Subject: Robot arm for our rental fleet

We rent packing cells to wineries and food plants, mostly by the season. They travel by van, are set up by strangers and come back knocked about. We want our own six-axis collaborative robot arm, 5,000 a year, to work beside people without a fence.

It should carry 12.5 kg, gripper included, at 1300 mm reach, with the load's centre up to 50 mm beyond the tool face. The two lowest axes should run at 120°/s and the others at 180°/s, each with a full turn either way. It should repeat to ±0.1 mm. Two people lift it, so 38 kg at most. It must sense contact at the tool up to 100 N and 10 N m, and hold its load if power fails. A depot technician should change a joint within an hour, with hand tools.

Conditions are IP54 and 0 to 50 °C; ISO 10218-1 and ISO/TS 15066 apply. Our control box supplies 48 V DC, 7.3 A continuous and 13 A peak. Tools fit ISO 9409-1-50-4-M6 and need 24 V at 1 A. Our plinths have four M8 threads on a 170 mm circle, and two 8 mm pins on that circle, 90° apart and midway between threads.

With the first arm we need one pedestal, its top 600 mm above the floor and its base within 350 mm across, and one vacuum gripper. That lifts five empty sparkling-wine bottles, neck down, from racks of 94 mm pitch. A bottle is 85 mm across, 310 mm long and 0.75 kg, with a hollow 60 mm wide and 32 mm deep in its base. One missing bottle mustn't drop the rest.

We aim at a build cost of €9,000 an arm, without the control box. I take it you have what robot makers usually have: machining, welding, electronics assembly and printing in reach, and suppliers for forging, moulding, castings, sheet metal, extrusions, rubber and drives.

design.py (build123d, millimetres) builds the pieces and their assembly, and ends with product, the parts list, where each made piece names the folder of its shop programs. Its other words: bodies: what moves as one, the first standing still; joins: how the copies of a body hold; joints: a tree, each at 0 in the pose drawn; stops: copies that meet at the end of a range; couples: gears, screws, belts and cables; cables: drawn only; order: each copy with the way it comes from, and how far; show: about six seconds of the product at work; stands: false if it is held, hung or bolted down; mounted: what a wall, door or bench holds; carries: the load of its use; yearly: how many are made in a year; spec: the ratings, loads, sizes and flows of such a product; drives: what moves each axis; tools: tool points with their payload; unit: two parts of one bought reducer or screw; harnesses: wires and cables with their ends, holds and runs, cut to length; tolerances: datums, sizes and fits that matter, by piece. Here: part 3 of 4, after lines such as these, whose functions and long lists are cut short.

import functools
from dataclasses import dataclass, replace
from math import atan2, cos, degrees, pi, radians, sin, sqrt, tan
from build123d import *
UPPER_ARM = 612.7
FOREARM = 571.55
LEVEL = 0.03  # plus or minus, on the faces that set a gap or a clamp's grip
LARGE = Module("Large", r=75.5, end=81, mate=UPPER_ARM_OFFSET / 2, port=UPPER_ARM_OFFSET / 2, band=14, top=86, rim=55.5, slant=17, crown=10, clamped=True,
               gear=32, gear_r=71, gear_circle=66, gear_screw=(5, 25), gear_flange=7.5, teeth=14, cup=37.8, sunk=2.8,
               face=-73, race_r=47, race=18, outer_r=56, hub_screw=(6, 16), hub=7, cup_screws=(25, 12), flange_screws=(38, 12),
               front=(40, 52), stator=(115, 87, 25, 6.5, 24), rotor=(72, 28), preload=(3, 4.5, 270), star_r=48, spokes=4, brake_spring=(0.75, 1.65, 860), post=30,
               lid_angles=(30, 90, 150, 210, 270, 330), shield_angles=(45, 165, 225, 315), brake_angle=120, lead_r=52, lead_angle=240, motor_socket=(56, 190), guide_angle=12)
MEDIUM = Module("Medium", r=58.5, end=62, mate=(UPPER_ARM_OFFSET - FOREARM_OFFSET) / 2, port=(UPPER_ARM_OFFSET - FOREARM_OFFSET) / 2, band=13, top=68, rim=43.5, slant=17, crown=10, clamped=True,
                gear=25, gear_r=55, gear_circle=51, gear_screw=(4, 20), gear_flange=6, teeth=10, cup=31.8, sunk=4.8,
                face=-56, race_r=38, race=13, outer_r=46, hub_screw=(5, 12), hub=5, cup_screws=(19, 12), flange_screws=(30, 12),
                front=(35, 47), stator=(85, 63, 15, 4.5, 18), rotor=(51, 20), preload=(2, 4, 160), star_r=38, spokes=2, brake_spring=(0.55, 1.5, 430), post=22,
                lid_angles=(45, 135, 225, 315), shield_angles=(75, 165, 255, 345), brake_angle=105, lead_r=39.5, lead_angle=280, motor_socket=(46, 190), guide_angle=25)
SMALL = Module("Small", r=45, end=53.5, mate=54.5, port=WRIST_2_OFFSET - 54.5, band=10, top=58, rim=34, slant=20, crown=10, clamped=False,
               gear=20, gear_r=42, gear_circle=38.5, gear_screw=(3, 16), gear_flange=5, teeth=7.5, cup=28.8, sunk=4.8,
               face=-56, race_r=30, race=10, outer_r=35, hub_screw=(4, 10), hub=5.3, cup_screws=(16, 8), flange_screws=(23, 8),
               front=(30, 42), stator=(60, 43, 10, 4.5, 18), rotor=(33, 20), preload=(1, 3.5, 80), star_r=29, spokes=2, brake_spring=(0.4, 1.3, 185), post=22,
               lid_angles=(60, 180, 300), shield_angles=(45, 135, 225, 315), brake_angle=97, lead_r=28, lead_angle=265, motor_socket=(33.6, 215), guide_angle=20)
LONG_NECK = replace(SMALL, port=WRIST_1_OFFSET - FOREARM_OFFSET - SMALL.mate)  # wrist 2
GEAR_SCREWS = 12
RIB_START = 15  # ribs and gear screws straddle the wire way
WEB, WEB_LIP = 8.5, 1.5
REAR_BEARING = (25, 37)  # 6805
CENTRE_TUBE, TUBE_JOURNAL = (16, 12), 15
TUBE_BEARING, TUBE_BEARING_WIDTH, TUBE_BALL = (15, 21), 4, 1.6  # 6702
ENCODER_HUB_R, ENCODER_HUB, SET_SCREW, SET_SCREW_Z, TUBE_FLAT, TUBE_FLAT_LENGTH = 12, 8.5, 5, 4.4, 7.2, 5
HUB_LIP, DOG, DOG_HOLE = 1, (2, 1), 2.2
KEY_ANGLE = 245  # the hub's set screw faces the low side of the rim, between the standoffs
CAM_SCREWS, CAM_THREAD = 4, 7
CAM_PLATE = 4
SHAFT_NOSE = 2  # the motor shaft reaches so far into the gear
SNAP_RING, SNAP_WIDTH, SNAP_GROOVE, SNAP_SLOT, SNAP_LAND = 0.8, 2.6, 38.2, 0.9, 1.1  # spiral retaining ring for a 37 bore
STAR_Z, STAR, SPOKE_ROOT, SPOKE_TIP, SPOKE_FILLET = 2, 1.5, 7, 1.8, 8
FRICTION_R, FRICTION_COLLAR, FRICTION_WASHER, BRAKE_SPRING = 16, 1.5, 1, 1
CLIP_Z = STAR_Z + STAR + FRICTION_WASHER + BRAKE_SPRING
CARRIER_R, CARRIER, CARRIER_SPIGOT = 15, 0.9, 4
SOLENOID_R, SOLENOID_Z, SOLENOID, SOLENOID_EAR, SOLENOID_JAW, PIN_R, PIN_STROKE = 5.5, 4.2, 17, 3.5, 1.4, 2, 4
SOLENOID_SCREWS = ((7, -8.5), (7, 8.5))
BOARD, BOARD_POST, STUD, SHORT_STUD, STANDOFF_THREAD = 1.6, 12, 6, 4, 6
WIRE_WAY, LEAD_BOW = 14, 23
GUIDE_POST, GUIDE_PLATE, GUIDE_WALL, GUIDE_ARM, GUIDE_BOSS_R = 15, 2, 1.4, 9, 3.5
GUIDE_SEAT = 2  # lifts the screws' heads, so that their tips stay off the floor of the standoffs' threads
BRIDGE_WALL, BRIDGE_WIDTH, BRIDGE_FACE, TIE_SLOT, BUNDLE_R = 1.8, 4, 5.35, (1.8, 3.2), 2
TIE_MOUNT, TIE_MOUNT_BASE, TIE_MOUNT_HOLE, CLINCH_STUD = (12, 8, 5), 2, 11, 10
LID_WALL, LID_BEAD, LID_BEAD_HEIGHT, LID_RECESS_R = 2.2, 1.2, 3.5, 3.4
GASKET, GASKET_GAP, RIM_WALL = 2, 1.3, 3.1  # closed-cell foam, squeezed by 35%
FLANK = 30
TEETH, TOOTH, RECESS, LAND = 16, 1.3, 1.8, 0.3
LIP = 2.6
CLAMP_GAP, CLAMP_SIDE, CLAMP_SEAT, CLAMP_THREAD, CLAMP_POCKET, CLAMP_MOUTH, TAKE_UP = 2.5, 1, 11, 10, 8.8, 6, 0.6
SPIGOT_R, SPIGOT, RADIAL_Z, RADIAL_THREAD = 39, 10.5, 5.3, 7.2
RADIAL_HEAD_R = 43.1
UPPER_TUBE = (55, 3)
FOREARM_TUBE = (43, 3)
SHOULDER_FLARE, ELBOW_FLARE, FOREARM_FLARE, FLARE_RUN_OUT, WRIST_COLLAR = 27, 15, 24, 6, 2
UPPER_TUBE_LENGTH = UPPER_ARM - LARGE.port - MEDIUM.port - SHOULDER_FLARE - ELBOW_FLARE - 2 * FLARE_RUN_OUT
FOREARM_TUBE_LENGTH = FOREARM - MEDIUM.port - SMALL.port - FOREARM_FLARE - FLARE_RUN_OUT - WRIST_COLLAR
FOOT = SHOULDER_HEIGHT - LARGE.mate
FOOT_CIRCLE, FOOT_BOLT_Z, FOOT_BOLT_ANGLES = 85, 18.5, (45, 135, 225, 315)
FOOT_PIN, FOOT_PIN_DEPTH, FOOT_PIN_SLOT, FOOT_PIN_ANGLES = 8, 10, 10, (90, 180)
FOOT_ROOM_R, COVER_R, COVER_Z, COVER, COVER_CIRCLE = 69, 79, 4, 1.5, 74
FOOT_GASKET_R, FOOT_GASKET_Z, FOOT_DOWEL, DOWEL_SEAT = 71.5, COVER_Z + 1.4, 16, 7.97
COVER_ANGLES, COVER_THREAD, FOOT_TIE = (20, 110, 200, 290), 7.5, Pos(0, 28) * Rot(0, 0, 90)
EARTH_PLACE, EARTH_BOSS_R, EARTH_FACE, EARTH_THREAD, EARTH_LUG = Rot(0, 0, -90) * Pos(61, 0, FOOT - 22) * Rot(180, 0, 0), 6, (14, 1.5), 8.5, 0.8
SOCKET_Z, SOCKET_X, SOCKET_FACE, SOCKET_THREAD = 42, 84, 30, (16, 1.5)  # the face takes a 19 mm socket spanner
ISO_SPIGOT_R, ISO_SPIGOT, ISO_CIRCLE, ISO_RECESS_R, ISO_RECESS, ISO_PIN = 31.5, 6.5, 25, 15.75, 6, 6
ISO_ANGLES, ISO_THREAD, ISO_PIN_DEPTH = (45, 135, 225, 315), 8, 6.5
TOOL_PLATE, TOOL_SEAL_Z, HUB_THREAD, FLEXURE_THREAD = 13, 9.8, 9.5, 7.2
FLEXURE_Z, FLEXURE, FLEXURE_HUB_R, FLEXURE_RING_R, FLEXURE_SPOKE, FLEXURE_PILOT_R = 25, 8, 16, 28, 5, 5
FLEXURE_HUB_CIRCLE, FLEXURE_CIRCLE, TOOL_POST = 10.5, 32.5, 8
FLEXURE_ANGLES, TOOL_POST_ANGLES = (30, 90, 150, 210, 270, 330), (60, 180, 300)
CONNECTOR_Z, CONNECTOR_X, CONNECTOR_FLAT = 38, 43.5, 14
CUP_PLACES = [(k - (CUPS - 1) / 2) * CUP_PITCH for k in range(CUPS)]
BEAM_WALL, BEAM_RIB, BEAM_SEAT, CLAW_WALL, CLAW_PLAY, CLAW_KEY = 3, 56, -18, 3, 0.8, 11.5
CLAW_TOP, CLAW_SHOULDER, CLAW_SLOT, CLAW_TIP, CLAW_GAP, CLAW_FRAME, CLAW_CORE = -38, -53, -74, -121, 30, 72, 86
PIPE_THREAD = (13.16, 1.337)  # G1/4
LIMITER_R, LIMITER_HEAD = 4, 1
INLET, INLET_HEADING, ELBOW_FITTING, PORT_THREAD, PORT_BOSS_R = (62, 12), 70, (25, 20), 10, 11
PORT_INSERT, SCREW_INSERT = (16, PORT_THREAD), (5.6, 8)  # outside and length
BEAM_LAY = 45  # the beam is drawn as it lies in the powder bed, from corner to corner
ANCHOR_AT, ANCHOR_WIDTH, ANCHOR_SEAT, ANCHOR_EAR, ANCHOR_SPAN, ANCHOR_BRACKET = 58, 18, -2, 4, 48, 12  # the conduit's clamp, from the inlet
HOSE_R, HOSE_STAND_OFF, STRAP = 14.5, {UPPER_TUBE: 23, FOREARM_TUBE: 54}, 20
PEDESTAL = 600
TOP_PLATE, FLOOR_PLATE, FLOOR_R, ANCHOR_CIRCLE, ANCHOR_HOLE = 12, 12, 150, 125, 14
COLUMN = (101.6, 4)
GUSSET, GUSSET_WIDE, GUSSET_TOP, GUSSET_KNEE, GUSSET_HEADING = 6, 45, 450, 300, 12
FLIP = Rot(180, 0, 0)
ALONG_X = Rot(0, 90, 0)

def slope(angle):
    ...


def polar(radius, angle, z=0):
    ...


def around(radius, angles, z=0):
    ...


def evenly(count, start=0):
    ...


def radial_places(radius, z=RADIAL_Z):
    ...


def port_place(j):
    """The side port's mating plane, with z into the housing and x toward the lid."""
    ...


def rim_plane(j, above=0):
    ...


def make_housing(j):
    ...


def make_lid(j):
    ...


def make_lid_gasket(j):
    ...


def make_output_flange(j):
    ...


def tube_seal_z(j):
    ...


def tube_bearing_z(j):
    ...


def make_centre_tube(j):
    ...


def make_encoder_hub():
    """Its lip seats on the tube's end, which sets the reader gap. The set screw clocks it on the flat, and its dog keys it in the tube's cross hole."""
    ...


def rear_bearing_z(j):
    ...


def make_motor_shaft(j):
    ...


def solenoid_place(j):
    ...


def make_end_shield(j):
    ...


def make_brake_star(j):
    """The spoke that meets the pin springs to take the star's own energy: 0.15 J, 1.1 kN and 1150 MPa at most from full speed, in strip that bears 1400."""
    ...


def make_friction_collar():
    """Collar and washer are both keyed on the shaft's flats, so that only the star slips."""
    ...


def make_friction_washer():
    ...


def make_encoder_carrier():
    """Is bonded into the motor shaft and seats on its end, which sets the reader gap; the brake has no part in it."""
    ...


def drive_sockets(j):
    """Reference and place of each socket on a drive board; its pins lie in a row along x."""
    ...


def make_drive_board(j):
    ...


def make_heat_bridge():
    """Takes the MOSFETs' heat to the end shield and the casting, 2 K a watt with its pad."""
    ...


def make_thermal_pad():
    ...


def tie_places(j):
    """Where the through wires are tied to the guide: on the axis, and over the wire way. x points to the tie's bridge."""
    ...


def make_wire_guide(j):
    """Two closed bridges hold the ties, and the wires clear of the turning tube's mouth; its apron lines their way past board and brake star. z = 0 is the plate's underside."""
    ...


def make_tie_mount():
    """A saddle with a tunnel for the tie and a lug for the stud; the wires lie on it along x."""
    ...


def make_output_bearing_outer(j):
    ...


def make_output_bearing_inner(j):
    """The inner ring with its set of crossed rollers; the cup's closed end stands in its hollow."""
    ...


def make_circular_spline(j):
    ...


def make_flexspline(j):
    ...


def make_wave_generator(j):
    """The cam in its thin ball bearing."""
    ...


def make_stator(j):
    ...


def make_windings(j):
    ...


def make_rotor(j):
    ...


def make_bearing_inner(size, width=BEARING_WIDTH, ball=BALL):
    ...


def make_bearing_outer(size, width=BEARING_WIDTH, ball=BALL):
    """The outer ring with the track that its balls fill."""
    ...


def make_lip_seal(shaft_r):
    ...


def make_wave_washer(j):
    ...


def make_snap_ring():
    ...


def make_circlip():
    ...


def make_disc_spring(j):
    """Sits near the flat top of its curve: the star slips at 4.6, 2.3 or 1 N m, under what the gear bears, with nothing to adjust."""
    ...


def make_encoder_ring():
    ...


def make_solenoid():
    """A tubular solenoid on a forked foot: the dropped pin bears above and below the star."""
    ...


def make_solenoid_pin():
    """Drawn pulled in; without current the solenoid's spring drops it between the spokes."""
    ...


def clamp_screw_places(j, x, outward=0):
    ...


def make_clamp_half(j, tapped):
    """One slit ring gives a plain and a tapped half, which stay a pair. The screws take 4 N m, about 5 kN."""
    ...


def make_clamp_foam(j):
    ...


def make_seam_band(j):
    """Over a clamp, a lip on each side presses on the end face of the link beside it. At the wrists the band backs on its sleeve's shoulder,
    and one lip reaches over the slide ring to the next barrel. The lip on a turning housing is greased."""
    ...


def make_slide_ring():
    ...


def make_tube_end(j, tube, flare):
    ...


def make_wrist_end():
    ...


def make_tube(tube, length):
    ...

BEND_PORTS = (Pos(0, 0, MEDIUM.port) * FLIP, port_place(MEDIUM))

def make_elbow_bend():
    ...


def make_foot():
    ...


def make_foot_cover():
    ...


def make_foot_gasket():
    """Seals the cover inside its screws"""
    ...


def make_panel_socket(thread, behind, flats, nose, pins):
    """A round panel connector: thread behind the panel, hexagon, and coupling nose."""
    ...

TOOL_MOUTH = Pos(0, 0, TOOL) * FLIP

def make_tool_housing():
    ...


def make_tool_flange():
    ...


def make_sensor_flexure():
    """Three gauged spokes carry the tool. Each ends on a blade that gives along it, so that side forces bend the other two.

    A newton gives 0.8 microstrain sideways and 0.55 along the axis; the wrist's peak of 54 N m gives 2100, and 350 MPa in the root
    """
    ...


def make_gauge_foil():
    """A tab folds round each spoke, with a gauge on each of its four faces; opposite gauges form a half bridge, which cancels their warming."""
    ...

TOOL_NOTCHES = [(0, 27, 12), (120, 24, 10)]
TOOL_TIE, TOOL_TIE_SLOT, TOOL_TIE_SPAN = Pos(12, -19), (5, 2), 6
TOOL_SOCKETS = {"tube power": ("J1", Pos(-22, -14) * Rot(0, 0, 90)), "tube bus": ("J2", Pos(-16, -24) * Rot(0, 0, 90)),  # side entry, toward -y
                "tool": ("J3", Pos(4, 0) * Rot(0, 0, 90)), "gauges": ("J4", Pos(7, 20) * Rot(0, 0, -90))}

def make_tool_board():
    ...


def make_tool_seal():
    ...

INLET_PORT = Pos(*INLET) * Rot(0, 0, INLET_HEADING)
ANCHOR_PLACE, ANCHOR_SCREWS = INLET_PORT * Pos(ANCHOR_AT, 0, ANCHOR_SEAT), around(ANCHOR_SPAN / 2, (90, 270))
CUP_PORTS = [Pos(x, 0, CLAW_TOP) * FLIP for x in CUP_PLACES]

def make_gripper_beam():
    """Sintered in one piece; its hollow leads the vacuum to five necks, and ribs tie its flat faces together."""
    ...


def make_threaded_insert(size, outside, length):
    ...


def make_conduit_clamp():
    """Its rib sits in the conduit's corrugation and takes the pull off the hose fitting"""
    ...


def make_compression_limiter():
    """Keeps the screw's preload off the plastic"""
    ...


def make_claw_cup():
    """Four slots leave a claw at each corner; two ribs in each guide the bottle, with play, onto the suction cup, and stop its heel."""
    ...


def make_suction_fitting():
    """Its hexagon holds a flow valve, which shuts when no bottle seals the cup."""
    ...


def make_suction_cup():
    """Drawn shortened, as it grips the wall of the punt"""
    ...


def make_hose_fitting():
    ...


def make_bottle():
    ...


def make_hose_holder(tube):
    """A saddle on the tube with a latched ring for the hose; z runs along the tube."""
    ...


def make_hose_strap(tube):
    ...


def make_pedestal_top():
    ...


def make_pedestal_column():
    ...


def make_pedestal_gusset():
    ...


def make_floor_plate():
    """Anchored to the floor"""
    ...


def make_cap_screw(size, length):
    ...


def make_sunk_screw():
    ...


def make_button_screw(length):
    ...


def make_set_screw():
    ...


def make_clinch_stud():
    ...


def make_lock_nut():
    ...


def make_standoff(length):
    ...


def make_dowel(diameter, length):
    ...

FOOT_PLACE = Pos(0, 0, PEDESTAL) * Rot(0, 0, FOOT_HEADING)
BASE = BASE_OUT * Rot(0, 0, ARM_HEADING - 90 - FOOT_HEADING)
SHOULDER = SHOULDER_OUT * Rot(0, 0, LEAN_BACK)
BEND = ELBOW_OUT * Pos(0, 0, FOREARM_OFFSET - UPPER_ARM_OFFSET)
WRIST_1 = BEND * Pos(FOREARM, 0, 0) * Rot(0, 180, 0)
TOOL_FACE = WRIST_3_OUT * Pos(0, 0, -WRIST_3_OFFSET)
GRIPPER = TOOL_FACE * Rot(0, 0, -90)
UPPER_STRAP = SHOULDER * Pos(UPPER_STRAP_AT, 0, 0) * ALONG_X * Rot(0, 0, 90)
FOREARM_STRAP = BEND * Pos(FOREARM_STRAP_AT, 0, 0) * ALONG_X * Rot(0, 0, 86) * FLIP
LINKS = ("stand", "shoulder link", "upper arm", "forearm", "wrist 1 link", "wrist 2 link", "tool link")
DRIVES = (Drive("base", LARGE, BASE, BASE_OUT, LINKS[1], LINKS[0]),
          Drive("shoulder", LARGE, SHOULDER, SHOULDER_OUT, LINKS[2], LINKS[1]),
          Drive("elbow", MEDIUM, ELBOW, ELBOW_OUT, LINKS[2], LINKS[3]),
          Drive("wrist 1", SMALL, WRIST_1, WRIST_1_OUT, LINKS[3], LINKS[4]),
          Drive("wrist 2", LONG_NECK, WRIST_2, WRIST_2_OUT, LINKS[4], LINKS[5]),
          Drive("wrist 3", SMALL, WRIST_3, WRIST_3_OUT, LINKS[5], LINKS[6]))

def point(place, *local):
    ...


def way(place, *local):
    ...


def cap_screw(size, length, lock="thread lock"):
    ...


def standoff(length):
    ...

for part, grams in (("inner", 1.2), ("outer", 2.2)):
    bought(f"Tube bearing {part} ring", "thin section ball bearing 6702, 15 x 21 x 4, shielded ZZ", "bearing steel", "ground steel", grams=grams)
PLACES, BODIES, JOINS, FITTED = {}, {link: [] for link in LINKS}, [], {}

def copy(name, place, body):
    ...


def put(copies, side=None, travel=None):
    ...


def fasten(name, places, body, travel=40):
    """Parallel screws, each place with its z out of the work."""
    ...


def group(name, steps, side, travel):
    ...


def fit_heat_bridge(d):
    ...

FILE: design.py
def build_module(d, side):
    """The steps that build a joint module aside and bring it to the arm."""
    j, fixed, turning, rotor = d.module, d.housing_link, d.output_link, f"{d.name} rotor"
    up, down, far = way(d.place), way(d.place, 0, 0, -1), j.top + j.end + 10
    c = FITTED[d.name] = {}

    def part(name, body, z=0, spin=0):
        piece = f"{j.name} {name}" if name.islower() else name
        c[name] = copy(piece, (d.output if body == turning else d.place) * Pos(0, 0, z) * Rot(0, 0, spin), body)
        return c[name]

    def screws(name, body, radius, angles, z, turn=Pos()):
        return fasten(name, [(d.output if body == turning else d.place) * place * turn for place in around(radius, angles, z)], body, far)

    c["housing"] = part("Long neck housing" if j is LONG_NECK else "housing", fixed)
    c["solenoid"] = copy("Brake solenoid", d.place * solenoid_place(j), fixed)
    c["pin"] = copy("Brake pin", d.place * solenoid_place(j), f"{d.name} brake pin")
    c["Tube seal"] = copy("Tube seal", d.place * Pos(0, 0, tube_seal_z(j)) * FLIP, rotor)
    keyed = d.place * Rot(0, 0, KEY_ANGLE)
    c["centre tube"] = copy(f"{j.name} centre tube", keyed, turning)
    c["Encoder hub"] = copy("Encoder hub", keyed * Pos(0, 0, j.encoder_z), turning)
    c["set screw"] = copy("Set screw M3x5, thread lock", keyed * Pos(TUBE_FLAT - DOG[1] + SET_SCREW, 0, j.encoder_z + SET_SCREW_Z) * ALONG_X, turning)
    rear_z, star_z = rear_bearing_z(j), j.shield_z + STAR_Z
    steps = [
        put(c["housing"]),
        put([part("stator", fixed, j.stack_z), part("stator windings", fixed, j.stack_z)], up, far),
        # The front bearing slides, and its washer presses the shaft toward the board, against the rear bearing's lip. The wave generator's thrust that way,
        # 390 N in a brake stop, goes into that lip; the other way the snap ring takes it within 0.1 mm, which only widens the reader gap.
        put(part("wave washer", fixed, j.seat + WEB_LIP), up, far),
        # A mandrel through the shaft and the gear seat keeps the magnets off the stator.
        *group(f"{d.name} shaft", [
            put(part("motor shaft", rotor)),
            put([part("Tube bearing outer ring", rotor, tube_bearing_z(j)), part("Tube bearing inner ring", turning, tube_bearing_z(j))], up, 20),
            put(part("rotor", rotor, j.stack_z), up, 70),
            put([part("front bearing inner ring", rotor, j.front_z), part("front bearing outer ring", fixed, j.front_z)], down, 30),
            *group(f"{d.name} shield", [
                put(part("end shield", fixed)),
                put([part("Rear bearing inner ring", rotor, rear_z), part("Rear bearing outer ring", fixed, rear_z)], down, 20),
                {"put": [part("Bearing snap ring", fixed, rear_z - SNAP_SLOT)], "in_place": "wound"}], up, 40)], up, far),
        screws(cap_screw(3, 10), fixed, j.post_r, j.shield_angles, j.shield_z),
        put(part("wave generator", rotor), down, far),
        screws(cap_screw(3, 10), rotor, j.cam_circle, evenly(CAM_SCREWS), j.seat - SHAFT_NOSE - CAM_PLATE, FLIP),
        *group(f"{d.name} gear", [
            put([part("output bearing outer ring", fixed), part("output bearing inner ring", turning)]),
            put(part("output seal", fixed, j.face + 0.5), down, 20),
            put(part("flexspline", turning), up, 60),
            screws(cap_screw(*j.hub_screw), turning, j.cup_screws[0], evenly(j.cup_screws[1]), j.cup_z + j.hub),
            put(part("circular spline", fixed), up, 30)], down, far),
        screws(cap_screw(*j.gear_screw), fixed, j.gear_circle, evenly(GEAR_SCREWS, RIB_START), j.seat - 2 * j.gear_flange, FLIP),
        put(part("Friction collar", rotor, j.shield_z), up, 70),
        put(part("brake star", rotor, star_z, j.brake_angle + 180 / j.spokes), up, 70),
        put(part("Friction washer", rotor, star_z + STAR), up, 70),
        put(part("disc spring", rotor, star_z + STAR + FRICTION_WASHER), up, 70),
        put(part("Brake circlip", rotor, j.shield_z + CLIP_Z), up, 70),
        *group(f"{d.name} output", [put(part("output flange", turning)), put(c["centre tube"], up, 30)], down, far),
        screws(cap_screw(*j.hub_screw), turning, j.flange_screws[0], evenly(j.flange_screws[1]), j.face - j.hub, FLIP),
        put(c["Tube seal"], up, 70),
        *group(f"{d.name} motor encoder", [put(part("Encoder carrier", rotor, j.shaft_top)), put(part("Motor encoder ring", rotor, j.shaft_top + CARRIER), up, 10)], up, 70),
        *(fit_heat_bridge(d) if j.clamped else []),
        put([c["solenoid"], c["pin"]], up, 70),
        fasten(cap_screw(3, 8), [d.place * solenoid_place(j) * Pos(x, y, SOLENOID_EAR) for x, y in SOLENOID_SCREWS], fixed, 70),
        screws(standoff(BOARD_POST), fixed, j.post_r, j.board_angles, j.shield_z),
        put(part("drive board", fixed, j.board_z), up, 70),
        screws(standoff(j.post), fixed, j.post_r, j.lid_angles, j.board_z + BOARD),
        *group(f"{d.name} encoder", [put(c["Encoder hub"]), put(part("Output encoder ring", turning, j.encoder_z), down, 10)], up, 70),
        put(c["set screw"], way(keyed, 1, 0, 0), 6)]
    JOINS.extend([c[a], c[b], how] for a, b, how in (
        ("stator", "housing", "glue"), ("rotor", "motor shaft", "glue"), ("centre tube", "output flange", "press"),
        ("Encoder carrier", "motor shaft", "glue"), ("Motor encoder ring", "Encoder carrier", "glue"), ("Output encoder ring", "Encoder hub", "glue"),
        ("front bearing inner ring", "motor shaft", "press"), ("Rear bearing inner ring", "motor shaft", "press"), ("Tube bearing outer ring", "motor shaft", "press"),
        ("output seal", "output bearing outer ring", "press"), ("Tube seal", "motor shaft", "press")))
    return group(f"{d.name} joint", steps, side, 40)


def stretch_band(j, place, body, *sleeve):
    band = copy(f"{j.name} seam band", place, body)
    JOINS.extend([band, seat, "press"] for seat in sleeve)
    return {"put": [band], "in_place": "opened"}


def close_clamp(j, plane, body, rims, sealed=False):
    """Two half rings and two screws on the mating plane; foam faces a housing that turns against them."""
    steps, halves = [], []
    for kind, place in (("tapped", plane * Rot(0, 0, 270)), ("plain", plane * Rot(0, 0, 90))):
        halves.append(copy(f"{j.name} {kind} clamp half", place, body))
        JOINS.extend([halves[-1], rim, "clamp"] for rim in rims)
        if sealed:
            foam = copy(f"{j.name} clamp foam", place * Pos(0, 0, j.band / 2 - CLAMP_SIDE), body)
            JOINS.append([foam, halves[-1], "glue"])
            steps += group(f"{halves[-1]} with foam", [put(halves[-1]), put(foam, way(place), 10)], way(place, 1, 0, 0), j.r + 10)
        else:
            steps.append(put(halves[-1], way(place, 1, 0, 0), j.r + 10))
    return [*steps, fasten(cap_screw(5, 20), [place * screw for screw in clamp_screw_places(j, CLAMP_SEAT)], body), stretch_band(j, plane, body)]


def close_sleeve(mouth, body, sleeve):
    screws = [fasten("Countersunk screw M4x10, thread lock", [mouth * place], body, 15) for place in radial_places(RADIAL_HEAD_R)]
    return [*screws, stretch_band(SMALL, mouth * Pos(0, 0, SMALL.band / 2), body, sleeve)]


def slide_ring(d):
    return put(copy("Slide ring", d.place * Pos(0, 0, -SMALL.end), d.housing_link), way(d.place, 0, 0, -1), 20)


def bond_tube(name, place, body, ends):
    """A fixture clocks the two ends by their wide tooth or uneven holes while the epoxy cures. The shoulders are bare, and silver epoxy there carries the earth bond across."""
    tube = copy(name, place, body)
    JOINS.extend([end, tube, "glue"] for end in ends)
    return group(name.lower(), [put(tube), put(ends[0], way(place, 0, 0, -1), 40), put(ends[1], way(place), 40)], way(place), 30)


def build_stand():
    body, fins = LINKS[0], Rot(0, 0, GUSSET_HEADING)
    floor, column, top = copy("Floor plate", fins, body), copy("Pedestal column", Pos(0, 0, FLOOR_PLATE), body), copy("Pedestal top", FOOT_PLACE * Pos(0, 0, -TOP_PLATE), body)
    gussets = [copy("Pedestal gusset", fins * place * Rot(90, 0, 0) * Pos(0, 0, -GUSSET / 2), body) for place in around(COLUMN[0] / 2, evenly(4), FLOOR_PLATE)]
    dowels = [copy("Foot dowel", FOOT_PLACE * place, body) for place in around(FOOT_CIRCLE, FOOT_PIN_ANGLES, -FOOT_DOWEL / 2)]
    JOINS.extend([[column, floor, "weld"], [top, column, "weld"], *[[gusset, other, "weld"] for gusset in gussets for other in (column, floor)],
                  *[[dowel, top, "press"] for dowel in dowels], ["Foot gasket-1", "Foot-1", "glue"], ["Clinch stud-1", "Foot cover-1", "press"]])
    saddle = FOOT_PLACE * FOOT_TIE * Pos(0, 0, COVER_Z)
    cover = [put(copy("Foot cover", FOOT_PLACE * Pos(0, 0, COVER_Z - COVER), body)), put(copy("Clinch stud", saddle * Pos(0, TIE_MOUNT_HOLE, -COVER), body), [0, 0, -1], 20),
             fasten("Tie mount", [saddle], body), fasten("Lock nut M3", [saddle * Pos(0, TIE_MOUNT_HOLE, TIE_MOUNT_BASE)], body)]
    foot = [put(copy("Foot", FOOT_PLACE, body)), fasten("Base socket", [FOOT_PLACE * Pos(SOCKET_X, 0, SOCKET_Z) * ALONG_X], body),
            fasten("Earth screw M4x8, nylon patch", [FOOT_PLACE * EARTH_PLACE * Pos(0, 0, EARTH_LUG)], body, FOOT),
            put(copy("Foot gasket", FOOT_PLACE * Pos(0, 0, FOOT_GASKET_Z - GASKET), body), [0, 0, -1], 20),
            *group("foot cover", cover, [0, 0, -1], 20),
            fasten("Button screw M3x8, nylon patch", [FOOT_PLACE * place * FLIP for place in around(COVER_CIRCLE, COVER_ANGLES, COVER_Z - COVER)], body)]
    return [put(floor), *[put(copies, [0, 0, 1], travel) for copies, travel in ((column, 30), (gussets, PEDESTAL), (top, 30), (dowels, 30))], *group("foot", foot, [0, 0, 1], 30),
            fasten(cap_screw(8, 30), [FOOT_PLACE * place for place in around(FOOT_CIRCLE, FOOT_BOLT_ANGLES, FOOT_BOLT_Z)], body, 100)]


def build_tool_flange():
    body, inward, outward, top = LINKS[6], way(TOOL_FACE), way(TOOL_FACE, 0, 0, -1), FLEXURE_Z + FLEXURE

    def part(name, z=0):
        return copy(name, TOOL_FACE * Pos(0, 0, z), body)

    def screws(name, radius, angles, z):
        return fasten(name, [TOOL_FACE * place for place in around(radius, angles, z)], body, 60)

    JOINS.append(["Strain gauge foil-1", "Sensor flexure-1", "glue"])
    return group("tool flange", [
        put(part("Tool housing")),
        *group("sensor", [put(part("Sensor flexure", FLEXURE_Z)), {"put": [part("Strain gauge foil", top)], "in_place": "wound"}], inward, 60),
        screws(cap_screw(4, 14), FLEXURE_CIRCLE, FLEXURE_ANGLES, top),
        *group("tool face", [put(part("Tool flange")), {"put": [part("Tool seal", TOOL_SEAL_Z)], "in_place": "opened"}], outward, 40),
        screws(cap_screw(5, 16), FLEXURE_HUB_CIRCLE, evenly(6), top),
        fasten("Tool connector", [TOOL_FACE * Pos(CONNECTOR_X, 0, CONNECTOR_Z) * ALONG_X], body),
        screws(standoff(TOOL_POST), FLEXURE_CIRCLE, TOOL_POST_ANGLES, top),
        put(part("Tool board", top + TOOL_POST), inward, 40),
        screws("Button screw M3x6, nylon patch", FLEXURE_CIRCLE, TOOL_POST_ANGLES, top + TOOL_POST + BOARD)], outward, 30)


def build_gripper():
    body, below = LINKS[6], [0, 0, -1]
    dowel = copy("Tool dowel", TOOL_FACE * Pos(ISO_CIRCLE, 0, -ISO_PIN), body)
    beam = copy("Gripper beam", GRIPPER * Rot(0, 0, -BEAM_LAY), body)
    inserts = [fasten(f"Threaded insert {size}", [GRIPPER * place for place in places], body, 20)
               for size, places in (("for pipe", CUP_PORTS), ("for pipe", [INLET_PORT]), ("M4", [ANCHOR_PLACE * screw for screw in ANCHOR_SCREWS]))]
    JOINS.extend([other, beam, "glue"] for other in (dowel, *[insert for step in inserts for insert in step["put"]]))
    steps = [*group("beam", [put(beam), put(dowel, [0, 0, 1], 20), *inserts, fasten("Hose fitting", [GRIPPER * INLET_PORT], body), fasten("Conduit clamp", [GRIPPER * ANCHOR_PLACE], body),
                             fasten(cap_screw(4, 14), [GRIPPER * ANCHOR_PLACE * screw * Pos(0, 0, ANCHOR_EAR) for screw in ANCHOR_SCREWS], body)], below, 20),
             put([copy("Compression limiter", GRIPPER * place, body) for place in around(ISO_CIRCLE, ISO_ANGLES, BEAM_SEAT)], below, 40),
             fasten(cap_screw(6, 25, "nylon patch"), [GRIPPER * place * FLIP for place in around(ISO_CIRCLE, ISO_ANGLES, BEAM_SEAT - LIMITER_HEAD)], body)]
    for x in CUP_PLACES:
        claw, bottle = copy("Claw cup", GRIPPER * Pos(x, 0, 0), body), copy("Bottle", GRIPPER * Pos(x, 0, CLAW_SLOT), body)
        sucker = [copy(name, GRIPPER * Pos(x, 0, CLAW_TOP - CLAW_WALL), body) for name in ("Suction cup fitting", "Suction cup")]
        steps += [put(claw, below, 90), put(sucker, below, 100), put(bottle, below, 60)]
    for name, place, link in (("Upper arm", UPPER_STRAP, LINKS[2]), ("Forearm", FOREARM_STRAP, LINKS[3])):
        strap = copy(f"{name} hose strap", place, link)
        JOINS.append([strap, f"{name} tube-1", "clamp"])
        steps += [{"put": [strap], "in_place": "wound"}, put(copy(f"{name} hose clip", place, link), way(place, 1, 0, 0), 30)]
    return steps


def fit_wire_guide(d):
    """Goes on when the plugs have passed the centre tube and the wire way."""
    j, c = d.module, FITTED[d.name]
    c["wire guide"] = copy(f"{j.name} wire guide", d.place * Pos(0, 0, j.guide_z), d.housing_link)
    screws = fasten(cap_screw(3, 25, "nylon patch"), [d.place * place for place in around(j.post_r, j.guide_angles, j.guide_z + GUIDE_PLATE + GUIDE_SEAT)], d.housing_link)
    c["guide screw"] = screws["put"][-1]
    return [put(c["wire guide"], way(d.place), 70), screws]


def close_lid(d):
    j, body = d.module, d.housing_link
    gasket, lid = copy(f"{j.name} lid gasket", d.place * rim_plane(j, GASKET_GAP - GASKET).location, body), copy(f"{j.name} lid", d.place, body)
    JOINS.append([gasket, lid, "glue"])
    return [*group(f"{d.name} lid", [put(lid), put(gasket, way(d.place, 0, 0, -1), 60)], way(d.place), 60),
            fasten("Button screw M3x6, nylon patch", [d.place * place for place in around(j.post_r, j.lid_angles, j.post_z + LID_WALL)], body)]

def build_arm():
    base, shoulder, elbow, wrist_1, wrist_2, wrist_3 = DRIVES
    ports = {d.name: d.place * port_place(d.module) for d in DRIVES}
    upper_start, forearm_start = ports["shoulder"] * FLIP, BEND * BEND_PORTS[1] * FLIP
    upper_ends = copy("Upper arm shoulder end", upper_start, LINKS[2]), copy("Upper arm elbow end", ports["elbow"] * FLIP, LINKS[2])
    forearm_ends = copy("Forearm elbow end", forearm_start, LINKS[3]), copy("Forearm wrist end", ports["wrist 1"], LINKS[3])
    bend = copy("Elbow bend", BEND, LINKS[3])

    def clamp_output(d, rim):
        return close_clamp(d.module, d.output * Pos(0, 0, -d.module.mate), d.output_link, (FITTED[d.name]["output flange"], rim), sealed=True)

    steps = [*build_stand(),
             *build_module(base, way(BASE)), *clamp_output(base, "Foot-1"),
             *build_module(shoulder, way(SHOULDER)), *clamp_output(shoulder, FITTED["base"]["housing"]),
             *bond_tube("Upper arm tube", upper_start * Pos(0, 0, SHOULDER_FLARE + FLARE_RUN_OUT), LINKS[2], upper_ends),
             *close_clamp(LARGE, ports["shoulder"], LINKS[2], (FITTED["shoulder"]["housing"], upper_ends[0])),
             *build_module(elbow, way(ports["elbow"])), *close_clamp(MEDIUM, ports["elbow"], LINKS[2], (FITTED["elbow"]["housing"], upper_ends[1])),
             put(bend, way(BEND, 0, 0, -1), 30), *clamp_output(elbow, bend),
             *bond_tube("Forearm tube", forearm_start * Pos(0, 0, FOREARM_FLARE + FLARE_RUN_OUT), LINKS[3], forearm_ends),
             *close_clamp(MEDIUM, forearm_start, LINKS[3], (bend, forearm_ends[0]))]
    for d in (wrist_1, wrist_2, wrist_3):
        steps += [*build_module(d, way(ports[d.name])), *close_sleeve(ports[d.name], d.housing_link, FITTED[d.name]["housing"]), slide_ring(d)]
    steps += [*build_tool_flange(), *close_sleeve(TOOL_FACE * TOOL_MOUTH, LINKS[6], "Tool housing-1")]
    return [*steps, *[step for d in DRIVES for step in (*fit_wire_guide(d), *close_lid(d))], *build_gripper()]


ORDER = build_arm()


# Wiring
# Rails: 48 V from the control box at the base socket, 7.3 A without end and 13 A at the peak, handed on from board to board, the controller
# plans its moves within that power. The box fuses the first stretch; each board fuses the stretch that leaves it (8, 6.3 and 4 A), and the tool board its inlet (1.5 A).
# On each drive board 12 V, 1 A for gate drivers and brake, 5 V for the encoder readers and 3.3 V for the logic; on the tool board 3.3 V, and apart from it 24 V, 1 A for the tool, switched and proof against a short.
# Each motor hangs on its board's three-phase bridge (J5), each brake between a high-side and a low-side switch (J6); both encoders are read by chips on that board.
# The strain gauges go to the tool board's two converters (J4), the M8 socket to its inputs and outputs (J3). One RS-485 pair links all boards.
# The stop button is on the pendant: the control box slows the arm under power, ends its release telegrams and opens the 48 V; its brake chopper stays on the arm's side.
# Bonding: the cable's earth core and screen come to the foot's earth screw, and the box earths 0 V. Each board ties 0 V to its own housing through one plated hole and its brass standoff,
# and the masked rims carry that on to tubes and flanges, so no bond relies on a bearing. A chafed 48 V wire blows its stretch's fuse.
# In each joint two processors check each other, and either one alone stops the bridge and drops the pin. Under 40 V the 12 V rail goes off without them.

PHASE_AMPS = {"Large": 15.6, "Medium": 11.6, "Small": 4.5}  # at the rated torque
PHASE_WIRES = {"Large": "AWG16 {} PTFE", "Medium": "AWG18 {} PTFE", "Small": "AWG20 {} silicone"}
PHASE_COLOURS = {"U": "yellow", "V": "green", "W": "blue"}
TOOL_PINS = {"AI2": "white", "AI3": "brown", "DI1": "green", "DI0": "yellow", "TOOL_24V": "grey", "DO1": "pink", "DO0": "blue", "GND": "red"}
GAUGE_PINS = ("+3V3", *[f"GAUGE_{k}" for k in range(1, 7)], "MID", "GND")
PAIRS = {"power": (("+48V", "red"), ("GND", "black")), "bus": (("RS485_A", "white"), ("RS485_B", "black"))}
# For each stretch: gauge and amps of the power wires, and the free length from tie to tie. Only what lies along an axis takes its twist:
# 235, 165, none, 190, 135, 120 and 110 mm, where a whole turn asks 211, 141, none, 141, 120, 105 and 105 mm of these wires.
STRETCHES = {"base": (16, 7.3, 265), "shoulder": (20, 6, 235), "elbow": (18, 4, 585), "wrist 1": (20, 2.5, 765), "wrist 2": (22, 2, 186), "wrist 3": (24, 1.5, 172), "tool": (24, 0.7, 182)}
TAILS = {"tube": (36, 38), "port": (27, 34), "base": (40, 38), "tool": (27, 24)}  # free lengths from a tie to the plugs of the power and the bus pair
SOCKET_LEADS, EARTH_LEAD = 120, 105
LEADS = {"Large": (94, 29), "Medium": (110, 28), "Small": (75, 28), "tool": (30, 25)}  # free lengths: motor and brake; socket and gauges


def motor_pins(j):
    return "UUVVWW" if PHASE_AMPS[j.name] > 7 else "UVW"


def plug(d, socket):
    return {"board": FITTED[d.name]["drive board"], "ref": drive_sockets(d.module)[socket][0], "keyed": "power inlet and outlet are of different series; the side port's short tails reach only their own sockets", "fitted_in_place": socket == "motor"}


def tool_plug(socket):
    return {"board": "Tool board-1", "ref": TOOL_SOCKETS[socket][0], "fitted_in_place": socket == "tool"}


def lead_end(on, place, pitch):
    """Wires that leave a unit along the place's z, in a row along its y."""
    return {"on": on, "by": "lead", "at": point(place), "out": way(place), "row": way(place, 0, 1, 0), "pitch": pitch}


def arch(d, socket, x, y):
    """The top of the bow from a socket toward a place on the board."""
    j, at = d.module, drive_sockets(d.module)[socket][1].position
    return point(d.place, (at.X + x) / 2, (at.Y + y) / 2, j.board_z + BOARD + (18 if socket == "brake" else LEAD_BOW + ("power" in socket)))


def board_end(d, name):
    """A tie on a module's wire guide, and for each pair its plug and the tail from there to the tie."""
    place, step = tie_places(d.module)[name], {"after": FITTED[d.name]["guide screw"]}
    tie = {"tie": FITTED[d.name]["wire guide"], "at": point(d.place * place, 0, 0, d.module.guide_z), "along": way(d.place), **step}
    lengths = TAILS["base" if (d.name, name) == ("base", "tube") else name]
    return tie, {pair: ({**plug(d, f"{name} {pair}"), **step}, [length, arch(d, f"{name} {pair}", place.position.X, 0)]) for pair, length in zip(PAIRS, lengths)}


def flat_tie(on, place, height, **step):
    return {"tie": on, "at": point(place, 0, 0, height + BUNDLE_R), "along": way(place, 1, 0, 0), **step}


def through_tube(d):
    return [point(d.place, 0, 0, z) for z in (d.module.board_z, 0, d.module.seat, d.module.face - d.module.hub)]


def through_port(d):
    """From the tie down the guide's apron and out by the window."""
    j = d.module
    return [point(d.place, j.wire_r - 1, 0, j.shield_z + 5), point(d.place, j.r, 0, j.deck - 3)]


def stretch(name, after, first, last, points, plus="LINE_48V>+48V", **cover):
    """Fine-stranded PTFE wires lie loose from tie to tie, so that each twists by itself; the thin bus pair keeps its own lay all the way. Only the stretch that no joint twists has a sleeve.

    They are laid in the first part, and fed through each following one as it is brought up.
    """
    (gauge, amps, length), ends, runs = STRETCHES[name], {}, []
    for tie, (_, tails) in zip("ab", (first, last)):
        for kind, (end, tail) in tails.items():
            ends[f"{kind} {tie}"] = end
            runs.append({"via": [f"{kind} {tie}", *tail, tie], "cover": "twisted"})
    wires = [(pair, pin, plus if net == "+48V" else net, f"AWG{size} {colour} PTFE flex", load)
             for pair, size, load in zip(PAIRS, (gauge, 26), (amps, 0.05)) for pin, (net, colour) in enumerate(PAIRS[pair], 1)]
    return {"name": name, "after": after, "ends": ends, "holds": {"a": first[0], "b": last[0]}, "runs": [{"via": ["a", length, *points, "b"], **cover}, *runs],
            "wires": [[net, f"socket a.{k}" if "socket a" in ends else f"{pair} a.{pin}", f"{pair} b.{pin}", *wire] for k, (pair, pin, net, *wire) in enumerate(wires, 1)]}


def leads(name, after, unit, socket, length, points, wires):
    return {"name": name, "after": after, "ends": {"unit": unit, "board": socket}, "runs": [{"via": ["unit", length, *points, "board"], "dressed": len(points) > 1}],
            "wires": [[net, f"unit.{pin}", f"board.{pin}", size, amps] for pin, (net, size, amps) in enumerate(wires, 1)]}


def module_leads(d):
    j, c, phases = d.module, FITTED[d.name], motor_pins(d.module)
    rise = polar(j.lead_r + 8.5, j.lead_angle)[:2]
    winding = d.place * Rot(0, 0, j.lead_angle) * Pos(j.lead_r, 0, j.winding_z) * Rot(0, 45, 0) * Rot(0, 0, 180)
    coil, high = solenoid_place(j) * Pos(0, 0, SOLENOID_Z + SOLENOID), j.board_z + BOARD + LEAD_BOW
    over = drive_sockets(j)["motor"][1].position
    bow = [point(d.place, rise[0] + (over.X - rise[0]) * t, rise[1] + (over.Y - rise[1]) * t, high - drop) for t, drop in ((0, 5), (0.25, 0), (0.5, 0), (0.8, 0))]
    return [leads(f"{d.name} motor", c["set screw"], lead_end(c["stator windings"], winding, 2.4), plug(d, "motor"), LEADS[j.name][0],
                  [point(d.place, *rise, j.winding_z + 8.5), *bow],
                  [(f"MOTOR_{phase}", PHASE_WIRES[j.name].format(PHASE_COLOURS[phase]), PHASE_AMPS[j.name] / phases.count(phase)) for phase in phases]),
            leads(f"{d.name} brake", c["set screw"], lead_end(c["solenoid"], d.place * coil, 2), plug(d, "brake"), LEADS[j.name][1],
                  [arch(d, "brake", coil.position.X, coil.position.Y)], [("GATE_12V", "AWG26 red silicone", 0.17), ("BRAKE", "AWG26 black silicone", 0.17)])]


def build_wiring():
    base, shoulder, elbow, wrist_1, wrist_2, wrist_3 = DRIVES
    foil, board = FLEXURE_Z + FLEXURE + 0.3, FLEXURE_Z + FLEXURE + TOOL_POST + BOARD
    gauges = TOOL_FACE * Rot(0, 0, TOOL_NOTCHES[1][0]) * Pos(TOOL_NOTCHES[1][1], 0, foil)
    socket, earth = FOOT_PLACE * Pos(SOCKET_X - 16, 0, SOCKET_Z) * Rot(0, -90, 0), FOOT_PLACE * EARTH_PLACE
    socket_leads = [SOCKET_LEADS, *[point(FOOT_PLACE, *p) for p in ((42, 22, 32), (22, 50, 18), (3, 47, 12))]]
    at_foot = flat_tie("Tie mount-1", FOOT_PLACE * FOOT_TIE, COVER_Z + TIE_MOUNT[2], after="@foot cover"), {"socket": (lead_end("Base socket-1", socket, 3), socket_leads)}
    at_tool = flat_tie("Tool board-1", TOOL_FACE * TOOL_TIE, board), {pair: (tool_plug(f"tube {pair}"), [length]) for pair, length in zip(PAIRS, TAILS["tool"])}
    tool_coil = [point(TOOL_FACE, x, y, board + z) for x, y, z in ((-2, 8, 7), (13, 13, 8), (24, 2, 8), (24, -13, 6))]
    round_bend = [point(BEND, x, 0, z) for x, z in ((18, 18), (MEDIUM.port, 0), (FOREARM / 2, -10), (FOREARM - SMALL.port - 10, 0))]
    return [stretch("base", "Base socket-1", at_foot, board_end(base, "tube"), [point(FOOT_PLACE, 0, 0, 35), *through_tube(base)[::-1]], "+48V"),
            {"name": "earth", "after": "Base socket-1", "runs": [["socket", EARTH_LEAD, "foot"]], "wires": [["PE", "socket.1", "foot.1", "AWG16 green-yellow PTFE flex"]],
             "ends": {"socket": lead_end("Base socket-1", socket * Pos(4.5, 0), 3),
                      "foot": {"on": "Earth screw M4x8, nylon patch-1", "by": "ring M4", "at": point(earth), "out": way(earth, -1, 0, 0), "row": way(earth)}}},
            stretch("shoulder", "@base joint", board_end(base, "port"), board_end(shoulder, "tube"), [*through_port(base), *through_tube(shoulder)[::-1]]),
            stretch("elbow", "@shoulder joint", board_end(shoulder, "port"), board_end(elbow, "port"), [*through_port(shoulder), point(SHOULDER, UPPER_ARM / 2, 0, 0), *through_port(elbow)[::-1]], cover="braid"),
            stretch("wrist 1", "@elbow joint", board_end(elbow, "tube"), board_end(wrist_1, "port"), [*through_tube(elbow), *round_bend, *through_port(wrist_1)[::-1]]),
            *[stretch(b.name, f"@{a.name} joint", board_end(a, "tube"), board_end(b, "port"), [*through_tube(a), *through_port(b)[::-1]]) for a, b in ((wrist_1, wrist_2), (wrist_2, wrist_3))],
            stretch("tool", "Tool board-1", at_tool, board_end(wrist_3, "tube"), [*through_tube(wrist_3), *tool_coil][::-1], "LINE_48V"),
            *[harness for d in DRIVES for harness in module_leads(d)],
            leads("tool socket", "Tool board-1", lead_end("Tool connector-1", TOOL_FACE * Pos(CONNECTOR_X - 6, 0, CONNECTOR_Z) * Rot(0, -90, 0), 0.9), tool_plug("tool"), LEADS["tool"][0],
                  [point(TOOL_FACE, TOOL_NOTCHES[0][1], 0, board - 1)], [(net, f"AWG28 {colour} PTFE", 1 if net in ("TOOL_24V", "GND") else 0.1) for net, colour in TOOL_PINS.items()]),
            leads("gauges", "Tool board-1", lead_end("Strain gauge foil-1", gauges, 0.8), tool_plug("gauges"), LEADS["tool"][1],
                  [point(gauges, 0, 0, board - foil)], [(net, f"AWG30 {colour} PTFE", 0.02) for net, colour in zip(GAUGE_PINS, [*TOOL_PINS.values(), "black"])])]


HARNESSES = build_wiring()

# The gripper's 8 mm vacuum line in its conduit, from the floor through both clips to the clamp on the beam. Its ejector, with non-return valve, vacuum switch and 3/2 valve, stands with the control box
# Up to that clamp line and conduit are drawn as one. They follow the bottle cell's moves, and come off with the gripper before the axes make whole turns
CONDUIT = [[LINKS[0], [200, -260, HOSE_R], [-1, 0, 0]], [LINKS[0], [-20, -170, 60]], [LINKS[0], [-135, -35, 285]], [LINKS[1], point(BASE, 140, -140, -105)], [LINKS[2], point(SHOULDER, 165, 105, -20)],
           [LINKS[2], point(UPPER_STRAP, UPPER_TUBE[0] + HOSE_STAND_OFF[UPPER_TUBE], 0, 0), way(UPPER_STRAP)], [LINKS[2], point(SHOULDER, 485, 80, -50)], [LINKS[3], point(BEND, -77, 0, 26)],
           [LINKS[3], point(BEND, -24, 75, 22)], [LINKS[3], point(FOREARM_STRAP, FOREARM_TUBE[0] + HOSE_STAND_OFF[FOREARM_TUBE], 0, 0), way(BEND, 1, 0, 0)], [LINKS[3], point(BEND, 350, 90, -25)],
           [LINKS[3], point(WRIST_1, 5, 30, 120)], [LINKS[6], point(GRIPPER, 222, 136, 100)], [LINKS[6], point(GRIPPER, 190, 142, 60)],
           [LINKS[6], point(GRIPPER, 125, 120, 29)], [LINKS[6], point(GRIPPER * INLET_PORT, ANCHOR_AT + ANCHOR_WIDTH / 2, 0, ELBOW_FITTING[1]), way(GRIPPER * INLET_PORT, -1, 0, 0)]]
HOSE_END = [[LINKS[6], point(GRIPPER * INLET_PORT, x, 0, ELBOW_FITTING[1]), way(GRIPPER * INLET_PORT, -1, 0, 0)] for x in (ANCHOR_AT - ANCHOR_WIDTH / 2, ELBOW_FITTING[0])]


def placed(name, piece):
    return [place * piece for place in PLACES[name]]


if __name__ == "__main__":
    assembly = Compound(children=[
        *placed("Floor plate", make_floor_plate()),  # Floor plate
        *placed("Pedestal column", make_pedestal_column()),  # Pedestal column
        *placed("Pedestal gusset", make_pedestal_gusset()),  # Pedestal gusset
        *placed("Pedestal top", make_pedestal_top()),  # Pedestal top
        *placed("Foot", make_foot()),  # Foot
        *placed("Foot cover", make_foot_cover()),  # Foot cover
        *placed("Foot gasket", make_foot_gasket()),  # Foot gasket
        *placed("Foot dowel", make_dowel(FOOT_PIN, FOOT_DOWEL)),  # Foot dowel
        *placed("Base socket", make_panel_socket(SOCKET_THREAD[0], 16, 19, 20, 5)),  # Base socket
        *placed("Large housing", make_housing(LARGE)),  # Large housing
        *placed("Large lid", make_lid(LARGE)),  # Large lid
        *placed("Large lid gasket", make_lid_gasket(LARGE)),  # Large lid gasket
        *placed("Large seam band", make_seam_band(LARGE)),  # Large seam band
        *placed("Large output flange", make_output_flange(LARGE)),  # Large output flange
        *placed("Large centre tube", make_centre_tube(LARGE)),  # Large centre tube
        *placed("Large motor shaft", make_motor_shaft(LARGE)),  # Large motor shaft
        *placed("Large end shield", make_end_shield(LARGE)),  # Large end shield
        *placed("Large brake star", make_brake_star(LARGE)),  # Large brake star
        *placed("Large disc spring", make_disc_spring(LARGE)),  # Large disc spring
        *placed("Large wave washer", make_wave_washer(LARGE)),  # Large wave washer
        *placed("Large drive board", make_drive_board(LARGE)),  # Large drive board
        *placed("Large wire guide", make_wire_guide(LARGE)),  # Large wire guide
        *placed("Large circular spline", make_circular_spline(LARGE)),  # Large circular spline
        *placed("Large flexspline", make_flexspline(LARGE)),  # Large flexspline
        *placed("Large wave generator", make_wave_generator(LARGE)),  # Large wave generator
        *placed("Large stator", make_stator(LARGE)),  # Large stator
        *placed("Large rotor", make_rotor(LARGE)),  # Large rotor
        *placed("Large stator windings", make_windings(LARGE)),  # Large stator windings
        *placed("Large output bearing outer ring", make_output_bearing_outer(LARGE)),  # Large output bearing outer ring
        *placed("Large output bearing inner ring", make_output_bearing_inner(LARGE)),  # Large output bearing inner ring
        *placed("Large front bearing inner ring", make_bearing_inner(LARGE.front)),  # Large front bearing inner ring
        *placed("Large front bearing outer ring", make_bearing_outer(LARGE.front)),  # Large front bearing outer ring
        *placed("Large output seal", make_lip_seal(LARGE.race_r)),  # Large output seal
        *placed("Large plain clamp half", make_clamp_half(LARGE, tapped=False)),  # Large plain clamp half
        *placed("Large tapped clamp half", make_clamp_half(LARGE, tapped=True)),  # Large tapped clamp half
        *placed("Large clamp foam", make_clamp_foam(LARGE)),  # Large clamp foam
        *placed("Medium housing", make_housing(MEDIUM)),  # Medium housing
        *placed("Medium lid", make_lid(MEDIUM)),  # Medium lid
        *placed("Medium lid gasket", make_lid_gasket(MEDIUM)),  # Medium lid gasket
        *placed("Medium seam band", make_seam_band(MEDIUM)),  # Medium seam band
        *placed("Medium output flange", make_output_flange(MEDIUM)),  # Medium output flange
        *placed("Medium centre tube", make_centre_tube(MEDIUM)),  # Medium centre tube
        *placed("Medium motor shaft", make_motor_shaft(MEDIUM)),  # Medium motor shaft
        *placed("Medium end shield", make_end_shield(MEDIUM)),  # Medium end shield
        *placed("Medium brake star", make_brake_star(MEDIUM)),  # Medium brake star
        *placed("Medium disc spring", make_disc_spring(MEDIUM)),  # Medium disc spring
        *placed("Medium wave washer", make_wave_washer(MEDIUM)),  # Medium wave washer
        *placed("Medium drive board", make_drive_board(MEDIUM)),  # Medium drive board
        *placed("Medium wire guide", make_wire_guide(MEDIUM)),  # Medium wire guide
        *placed("Medium circular spline", make_circular_spline(MEDIUM)),  # Medium circular spline
        *placed("Medium flexspline", make_flexspline(MEDIUM)),  # Medium flexspline
        *placed("Medium wave generator", make_wave_generator(MEDIUM)),  # Medium wave generator
        *placed("Medium stator", make_stator(MEDIUM)),  # Medium stator
        *placed("Medium rotor", make_rotor(MEDIUM)),  # Medium rotor
        *placed("Medium stator windings", make_windings(MEDIUM)),  # Medium stator windings
        *placed("Medium output bearing outer ring", make_output_bearing_outer(MEDIUM)),  # Medium output bearing outer ring
        *placed("Medium output bearing inner ring", make_output_bearing_inner(MEDIUM)),  # Medium output bearing inner ring
        *placed("Medium front bearing inner ring", make_bearing_inner(MEDIUM.front)),  # Medium front bearing inner ring
        *placed("Medium front bearing outer ring", make_bearing_outer(MEDIUM.front)),  # Medium front bearing outer ring
        *placed("Medium output seal", make_lip_seal(MEDIUM.race_r)),  # Medium output seal
        *placed("Medium plain clamp half", make_clamp_half(MEDIUM, tapped=False)),  # Medium plain clamp half
        *placed("Medium tapped clamp half", make_clamp_half(MEDIUM, tapped=True)),  # Medium tapped clamp half
        *placed("Medium clamp foam", make_clamp_foam(MEDIUM)),  # Medium clamp foam
        *placed("Small housing", make_housing(SMALL)),  # Small housing
        *placed("Small lid", make_lid(SMALL)),  # Small lid
        *placed("Small lid gasket", make_lid_gasket(SMALL)),  # Small lid gasket
        *placed("Small seam band", make_seam_band(SMALL)),  # Small seam band
        *placed("Small output flange", make_output_flange(SMALL)),  # Small output flange
        *placed("Small centre tube", make_centre_tube(SMALL)),  # Small centre tube
        *placed("Small motor shaft", make_motor_shaft(SMALL)),  # Small motor shaft
        *placed("Small end shield", make_end_shield(SMALL)),  # Small end shield
        *placed("Small brake star", make_brake_star(SMALL)),  # Small brake star
        *placed("Small disc spring", make_disc_spring(SMALL)),  # Small disc spring
        *placed("Small wave washer", make_wave_washer(SMALL)),  # Small wave washer
        *placed("Small drive board", make_drive_board(SMALL)),  # Small drive board
        *placed("Small wire guide", make_wire_guide(SMALL)),  # Small wire guide
        *placed("Small circular spline", make_circular_spline(SMALL)),  # Small circular spline
        *placed("Small flexspline", make_flexspline(SMALL)),  # Small flexspline
        *placed("Small wave generator", make_wave_generator(SMALL)),  # Small wave generator
        *placed("Small stator", make_stator(SMALL)),  # Small stator
        *placed("Small rotor", make_rotor(SMALL)),  # Small rotor
        *placed("Small stator windings", make_windings(SMALL)),  # Small stator windings
        *placed("Small output bearing outer ring", make_output_bearing_outer(SMALL)),  # Small output bearing outer ring
        *placed("Small output bearing inner ring", make_output_bearing_inner(SMALL)),  # Small output bearing inner ring
        *placed("Small front bearing inner ring", make_bearing_inner(SMALL.front)),  # Small front bearing inner ring
        *placed("Small front bearing outer ring", make_bearing_outer(SMALL.front)),  # Small front bearing outer ring
        *placed("Small output seal", make_lip_seal(SMALL.race_r)),  # Small output seal
        *placed("Long neck housing", make_housing(LONG_NECK)),  # Long neck housing
        *placed("Rear bearing inner ring", make_bearing_inner(REAR_BEARING)),  # Rear bearing inner ring
        *placed("Rear bearing outer ring", make_bearing_outer(REAR_BEARING)),  # Rear bearing outer ring
        *placed("Bearing snap ring", make_snap_ring()),  # Bearing snap ring
        *placed("Friction collar", make_friction_collar()),  # Friction collar
        *placed("Friction washer", make_friction_washer()),  # Friction washer
        *placed("Encoder hub", make_encoder_hub()),  # Encoder hub
        *placed("Set screw M3x5, thread lock", make_set_screw()),  # Set screw M3x5, thread lock
        *placed("Brake circlip", make_circlip()),  # Brake circlip
        *placed("Encoder carrier", make_encoder_carrier()),  # Encoder carrier
        *placed("Motor encoder ring", make_encoder_ring()),  # Motor encoder ring
        *placed("Output encoder ring", make_encoder_ring()),  # Output encoder ring
        *placed("Tube seal", make_lip_seal(TUBE_JOURNAL / 2)),  # Tube seal
        *placed("Tube bearing inner ring", make_bearing_inner(TUBE_BEARING, TUBE_BEARING_WIDTH, TUBE_BALL)),  # Tube bearing inner ring
        *placed("Tube bearing outer ring", make_bearing_outer(TUBE_BEARING, TUBE_BEARING_WIDTH, TUBE_BALL)),  # Tube bearing outer ring
        *placed("Heat bridge", make_heat_bridge()),  # Heat bridge
        *placed("Thermal pad", make_thermal_pad()),  # Thermal pad
        *placed("Tie mount", make_tie_mount()),  # Tie mount
        *placed("Clinch stud", make_clinch_stud()),  # Clinch stud
        *placed("Lock nut M3", make_lock_nut()),  # Lock nut M3
        *placed("Earth screw M4x8, nylon patch", make_cap_screw(4, 8)),  # Earth screw M4x8, nylon patch
        *placed("Brake solenoid", make_solenoid()),  # Brake solenoid
        *placed("Brake pin", make_solenoid_pin()),  # Brake pin
        *placed("Slide ring", make_slide_ring()),  # Slide ring
        *placed("Upper arm shoulder end", make_tube_end(LARGE, UPPER_TUBE, SHOULDER_FLARE)),  # Upper arm shoulder end
        *placed("Upper arm tube", make_tube(UPPER_TUBE, UPPER_TUBE_LENGTH)),  # Upper arm tube
        *placed("Upper arm elbow end", make_tube_end(MEDIUM, UPPER_TUBE, ELBOW_FLARE)),  # Upper arm elbow end
        *placed("Elbow bend", make_elbow_bend()),  # Elbow bend
        *placed("Forearm elbow end", make_tube_end(MEDIUM, FOREARM_TUBE, FOREARM_FLARE)),  # Forearm elbow end
        *placed("Forearm tube", make_tube(FOREARM_TUBE, FOREARM_TUBE_LENGTH)),  # Forearm tube
        *placed("Forearm wrist end", make_wrist_end()),  # Forearm wrist end
        *placed("Tool housing", make_tool_housing()),  # Tool housing
        *placed("Tool flange", make_tool_flange()),  # Tool flange
        *placed("Sensor flexure", make_sensor_flexure()),  # Sensor flexure
        *placed("Strain gauge foil", make_gauge_foil()),  # Strain gauge foil
        *placed("Tool seal", make_tool_seal()),  # Tool seal
        *placed("Tool board", make_tool_board()),  # Tool board
        *placed("Tool connector", make_panel_socket(8, 6, 10, 9, 8)),  # Tool connector
        *placed("Tool dowel", make_dowel(ISO_PIN, 12)),  # Tool dowel
        *placed("Gripper beam", make_gripper_beam()),  # Gripper beam
        *placed("Claw cup", make_claw_cup()),  # Claw cup
        *placed("Suction cup fitting", make_suction_fitting()),  # Suction cup fitting
        *placed("Suction cup", make_suction_cup()),  # Suction cup
        *placed("Hose fitting", make_hose_fitting()),  # Hose fitting
        *placed("Bottle", make_bottle()),  # Bottle
        *placed("Upper arm hose clip", make_hose_holder(UPPER_TUBE)),  # Upper arm hose clip
        *placed("Upper arm hose strap", make_hose_strap(UPPER_TUBE)),  # Upper arm hose strap
        *placed("Forearm hose clip", make_hose_holder(FOREARM_TUBE)),  # Forearm hose clip
        *placed("Forearm hose strap", make_hose_strap(FOREARM_TUBE)),  # Forearm hose strap
        *placed("Countersunk screw M4x10, thread lock", make_sunk_screw()),  # Countersunk screw M4x10, thread lock
        *placed("Button screw M3x6, nylon patch", make_button_screw(6)),  # Button screw M3x6, nylon patch
        *placed("Button screw M3x8, nylon patch", make_button_screw(8)),  # Button screw M3x8, nylon patch
        *placed("Threaded insert for pipe", make_threaded_insert(PIPE_THREAD[0], *PORT_INSERT)),  # Threaded insert for pipe
        *placed("Threaded insert M4", make_threaded_insert(4, *SCREW_INSERT)),  # Threaded insert M4
        *placed("Conduit clamp", make_conduit_clamp()),  # Conduit clamp
        *placed("Compression limiter", make_compression_limiter()),  # Compression limiter
        *placed("Cap screw M3x8, thread lock", make_cap_screw(3, 8)),  # Cap screw M3x8, thread lock
        *placed("Cap screw M3x10, thread lock", make_cap_screw(3, 10)),  # Cap screw M3x10, thread lock
        *placed("Cap screw M3x16, thread lock", make_cap_screw(3, 16)),  # Cap screw M3x16, thread lock
        *placed("Cap screw M3x25, nylon patch", make_cap_screw(3, 25)),  # Cap screw M3x25, nylon patch
        *placed("Cap screw M4x10, thread lock", make_cap_screw(4, 10)),  # Cap screw M4x10, thread lock
        *placed("Cap screw M4x14, thread lock", make_cap_screw(4, 14)),  # Cap screw M4x14, thread lock
        *placed("Cap screw M4x20, thread lock", make_cap_screw(4, 20)),  # Cap screw M4x20, thread lock
        *placed("Cap screw M5x12, thread lock", make_cap_screw(5, 12)),  # Cap screw M5x12, thread lock
        *placed("Cap screw M5x16, thread lock", make_cap_screw(5, 16)),  # Cap screw M5x16, thread lock
        *placed("Cap screw M5x20, thread lock", make_cap_screw(5, 20)),  # Cap screw M5x20, thread lock
        *placed("Cap screw M5x25, thread lock", make_cap_screw(5, 25)),  # Cap screw M5x25, thread lock
        *placed("Cap screw M6x16, thread lock", make_cap_screw(6, 16)),  # Cap screw M6x16, thread lock
        *placed("Cap screw M6x25, nylon patch", make_cap_screw(6, 25)),  # Cap screw M6x25, nylon patch
        *placed("Cap screw M8x30, thread lock", make_cap_screw(8, 30)),  # Cap screw M8x30, thread lock
        *placed("Standoff M3x8", make_standoff(8)),  # Standoff M3x8
        *placed("Standoff M3x12", make_standoff(12)),  # Standoff M3x12
        *placed("Standoff M3x22", make_standoff(22)),  # Standoff M3x22
        *placed("Standoff M3x30", make_standoff(30)),  # Standoff M3x30
    ])


def joints_of(d):
    first, second = sorted((d.housing_link, d.output_link), key=LINKS.index)
    line = {"at": point(d.place), "axis": way(d.place)}
    return [{"name": d.name, "type": "hinge", "on": first, "moves": second, **line, "range": list(d.travel)},
            {"name": f"{d.name} rotor", "type": "hinge", "on": d.housing_link, "moves": f"{d.name} rotor", **line},
            {"name": f"{d.name} brake", "type": "slide", "on": d.housing_link, "moves": f"{d.name} brake pin", "at": point(d.place * solenoid_place(d.module)),
             "axis": way(d.place, 0, 0, -1), "range": [0, PIN_STROKE], "holds_by": [FITTED[d.name]["solenoid"], FITTED[d.name]["pin"]]}]


def toleranced(face, *rounds, levels=(), more=()):
    """Datum A is the face and B the first round; each is given by radius and z, a round also by its band and its position to B. Levels are faces held to A."""
    return {"general": "ISO 2768-mK", "datums": [[-r, 0, z] for r, z, *_ in (face, rounds[0])],
            "features": [*[{"at": [-r, 0, z], "size": band, "ra": 1.6, **dict(zip(["position"], position))} for r, z, band, *position in rounds],
                         *[{"at": [-r, 0, z], "place": LEVEL} for r, z in levels], *more]}


GAUGED_TOOTH = {"Large": 2, "Medium": 7}  # counted from the wide one; one pass finishes all flanks, so one stands for all that seat


def rim_features(j, plane, vee):
    """Lip, throat, end face and teeth (vee -1) or recesses (1) of a clamp rim. The cone is turned from the end face in the same chucking, and gauged from it
    over rollers within LEVEL. With the ring's own bands they use up 0.3 of its take-up."""
    tooth, r = plane * Rot(0, 0, evenly(TEETH)[GAUGED_TOOTH[j.name]]), j.lip_r - LIP
    flank = point(tooth, r, (TOOTH / 2 - RECESS) / slope(FLANK), vee * TOOTH / 2)
    end = point(tooth * Rot(0, 0, 180 / TEETH), r) if vee > 0 else point(tooth, r, 0, -TOOTH)
    return [*[{"at": point(plane, -r, 0, z), "size": "h8"} for r, z in ((j.lip_r, (RECESS + LIP) / 2), (j.throat_r, 2 * LIP))], *[{"at": at, "place": LEVEL} for at in (end, flank)]]


def sleeve_features(mouth):
    """Bore, floor, mouth and band shoulder. With flange, barrel and slide ring they keep the seam's play within 0.3 +-0.25, and the band's lip pressed."""
    faces = (SPIGOT_R - 1, SPIGOT), (SPIGOT_R + 2, 0), (SMALL.clamp_r + 0.4, SMALL.band)
    return [{"at": point(mouth, SPIGOT_R, 0, 2), "size": "H7", "ra": 1.6}, *[{"at": point(mouth, r, 0, z), "place": LEVEL} for r, z in faces]]
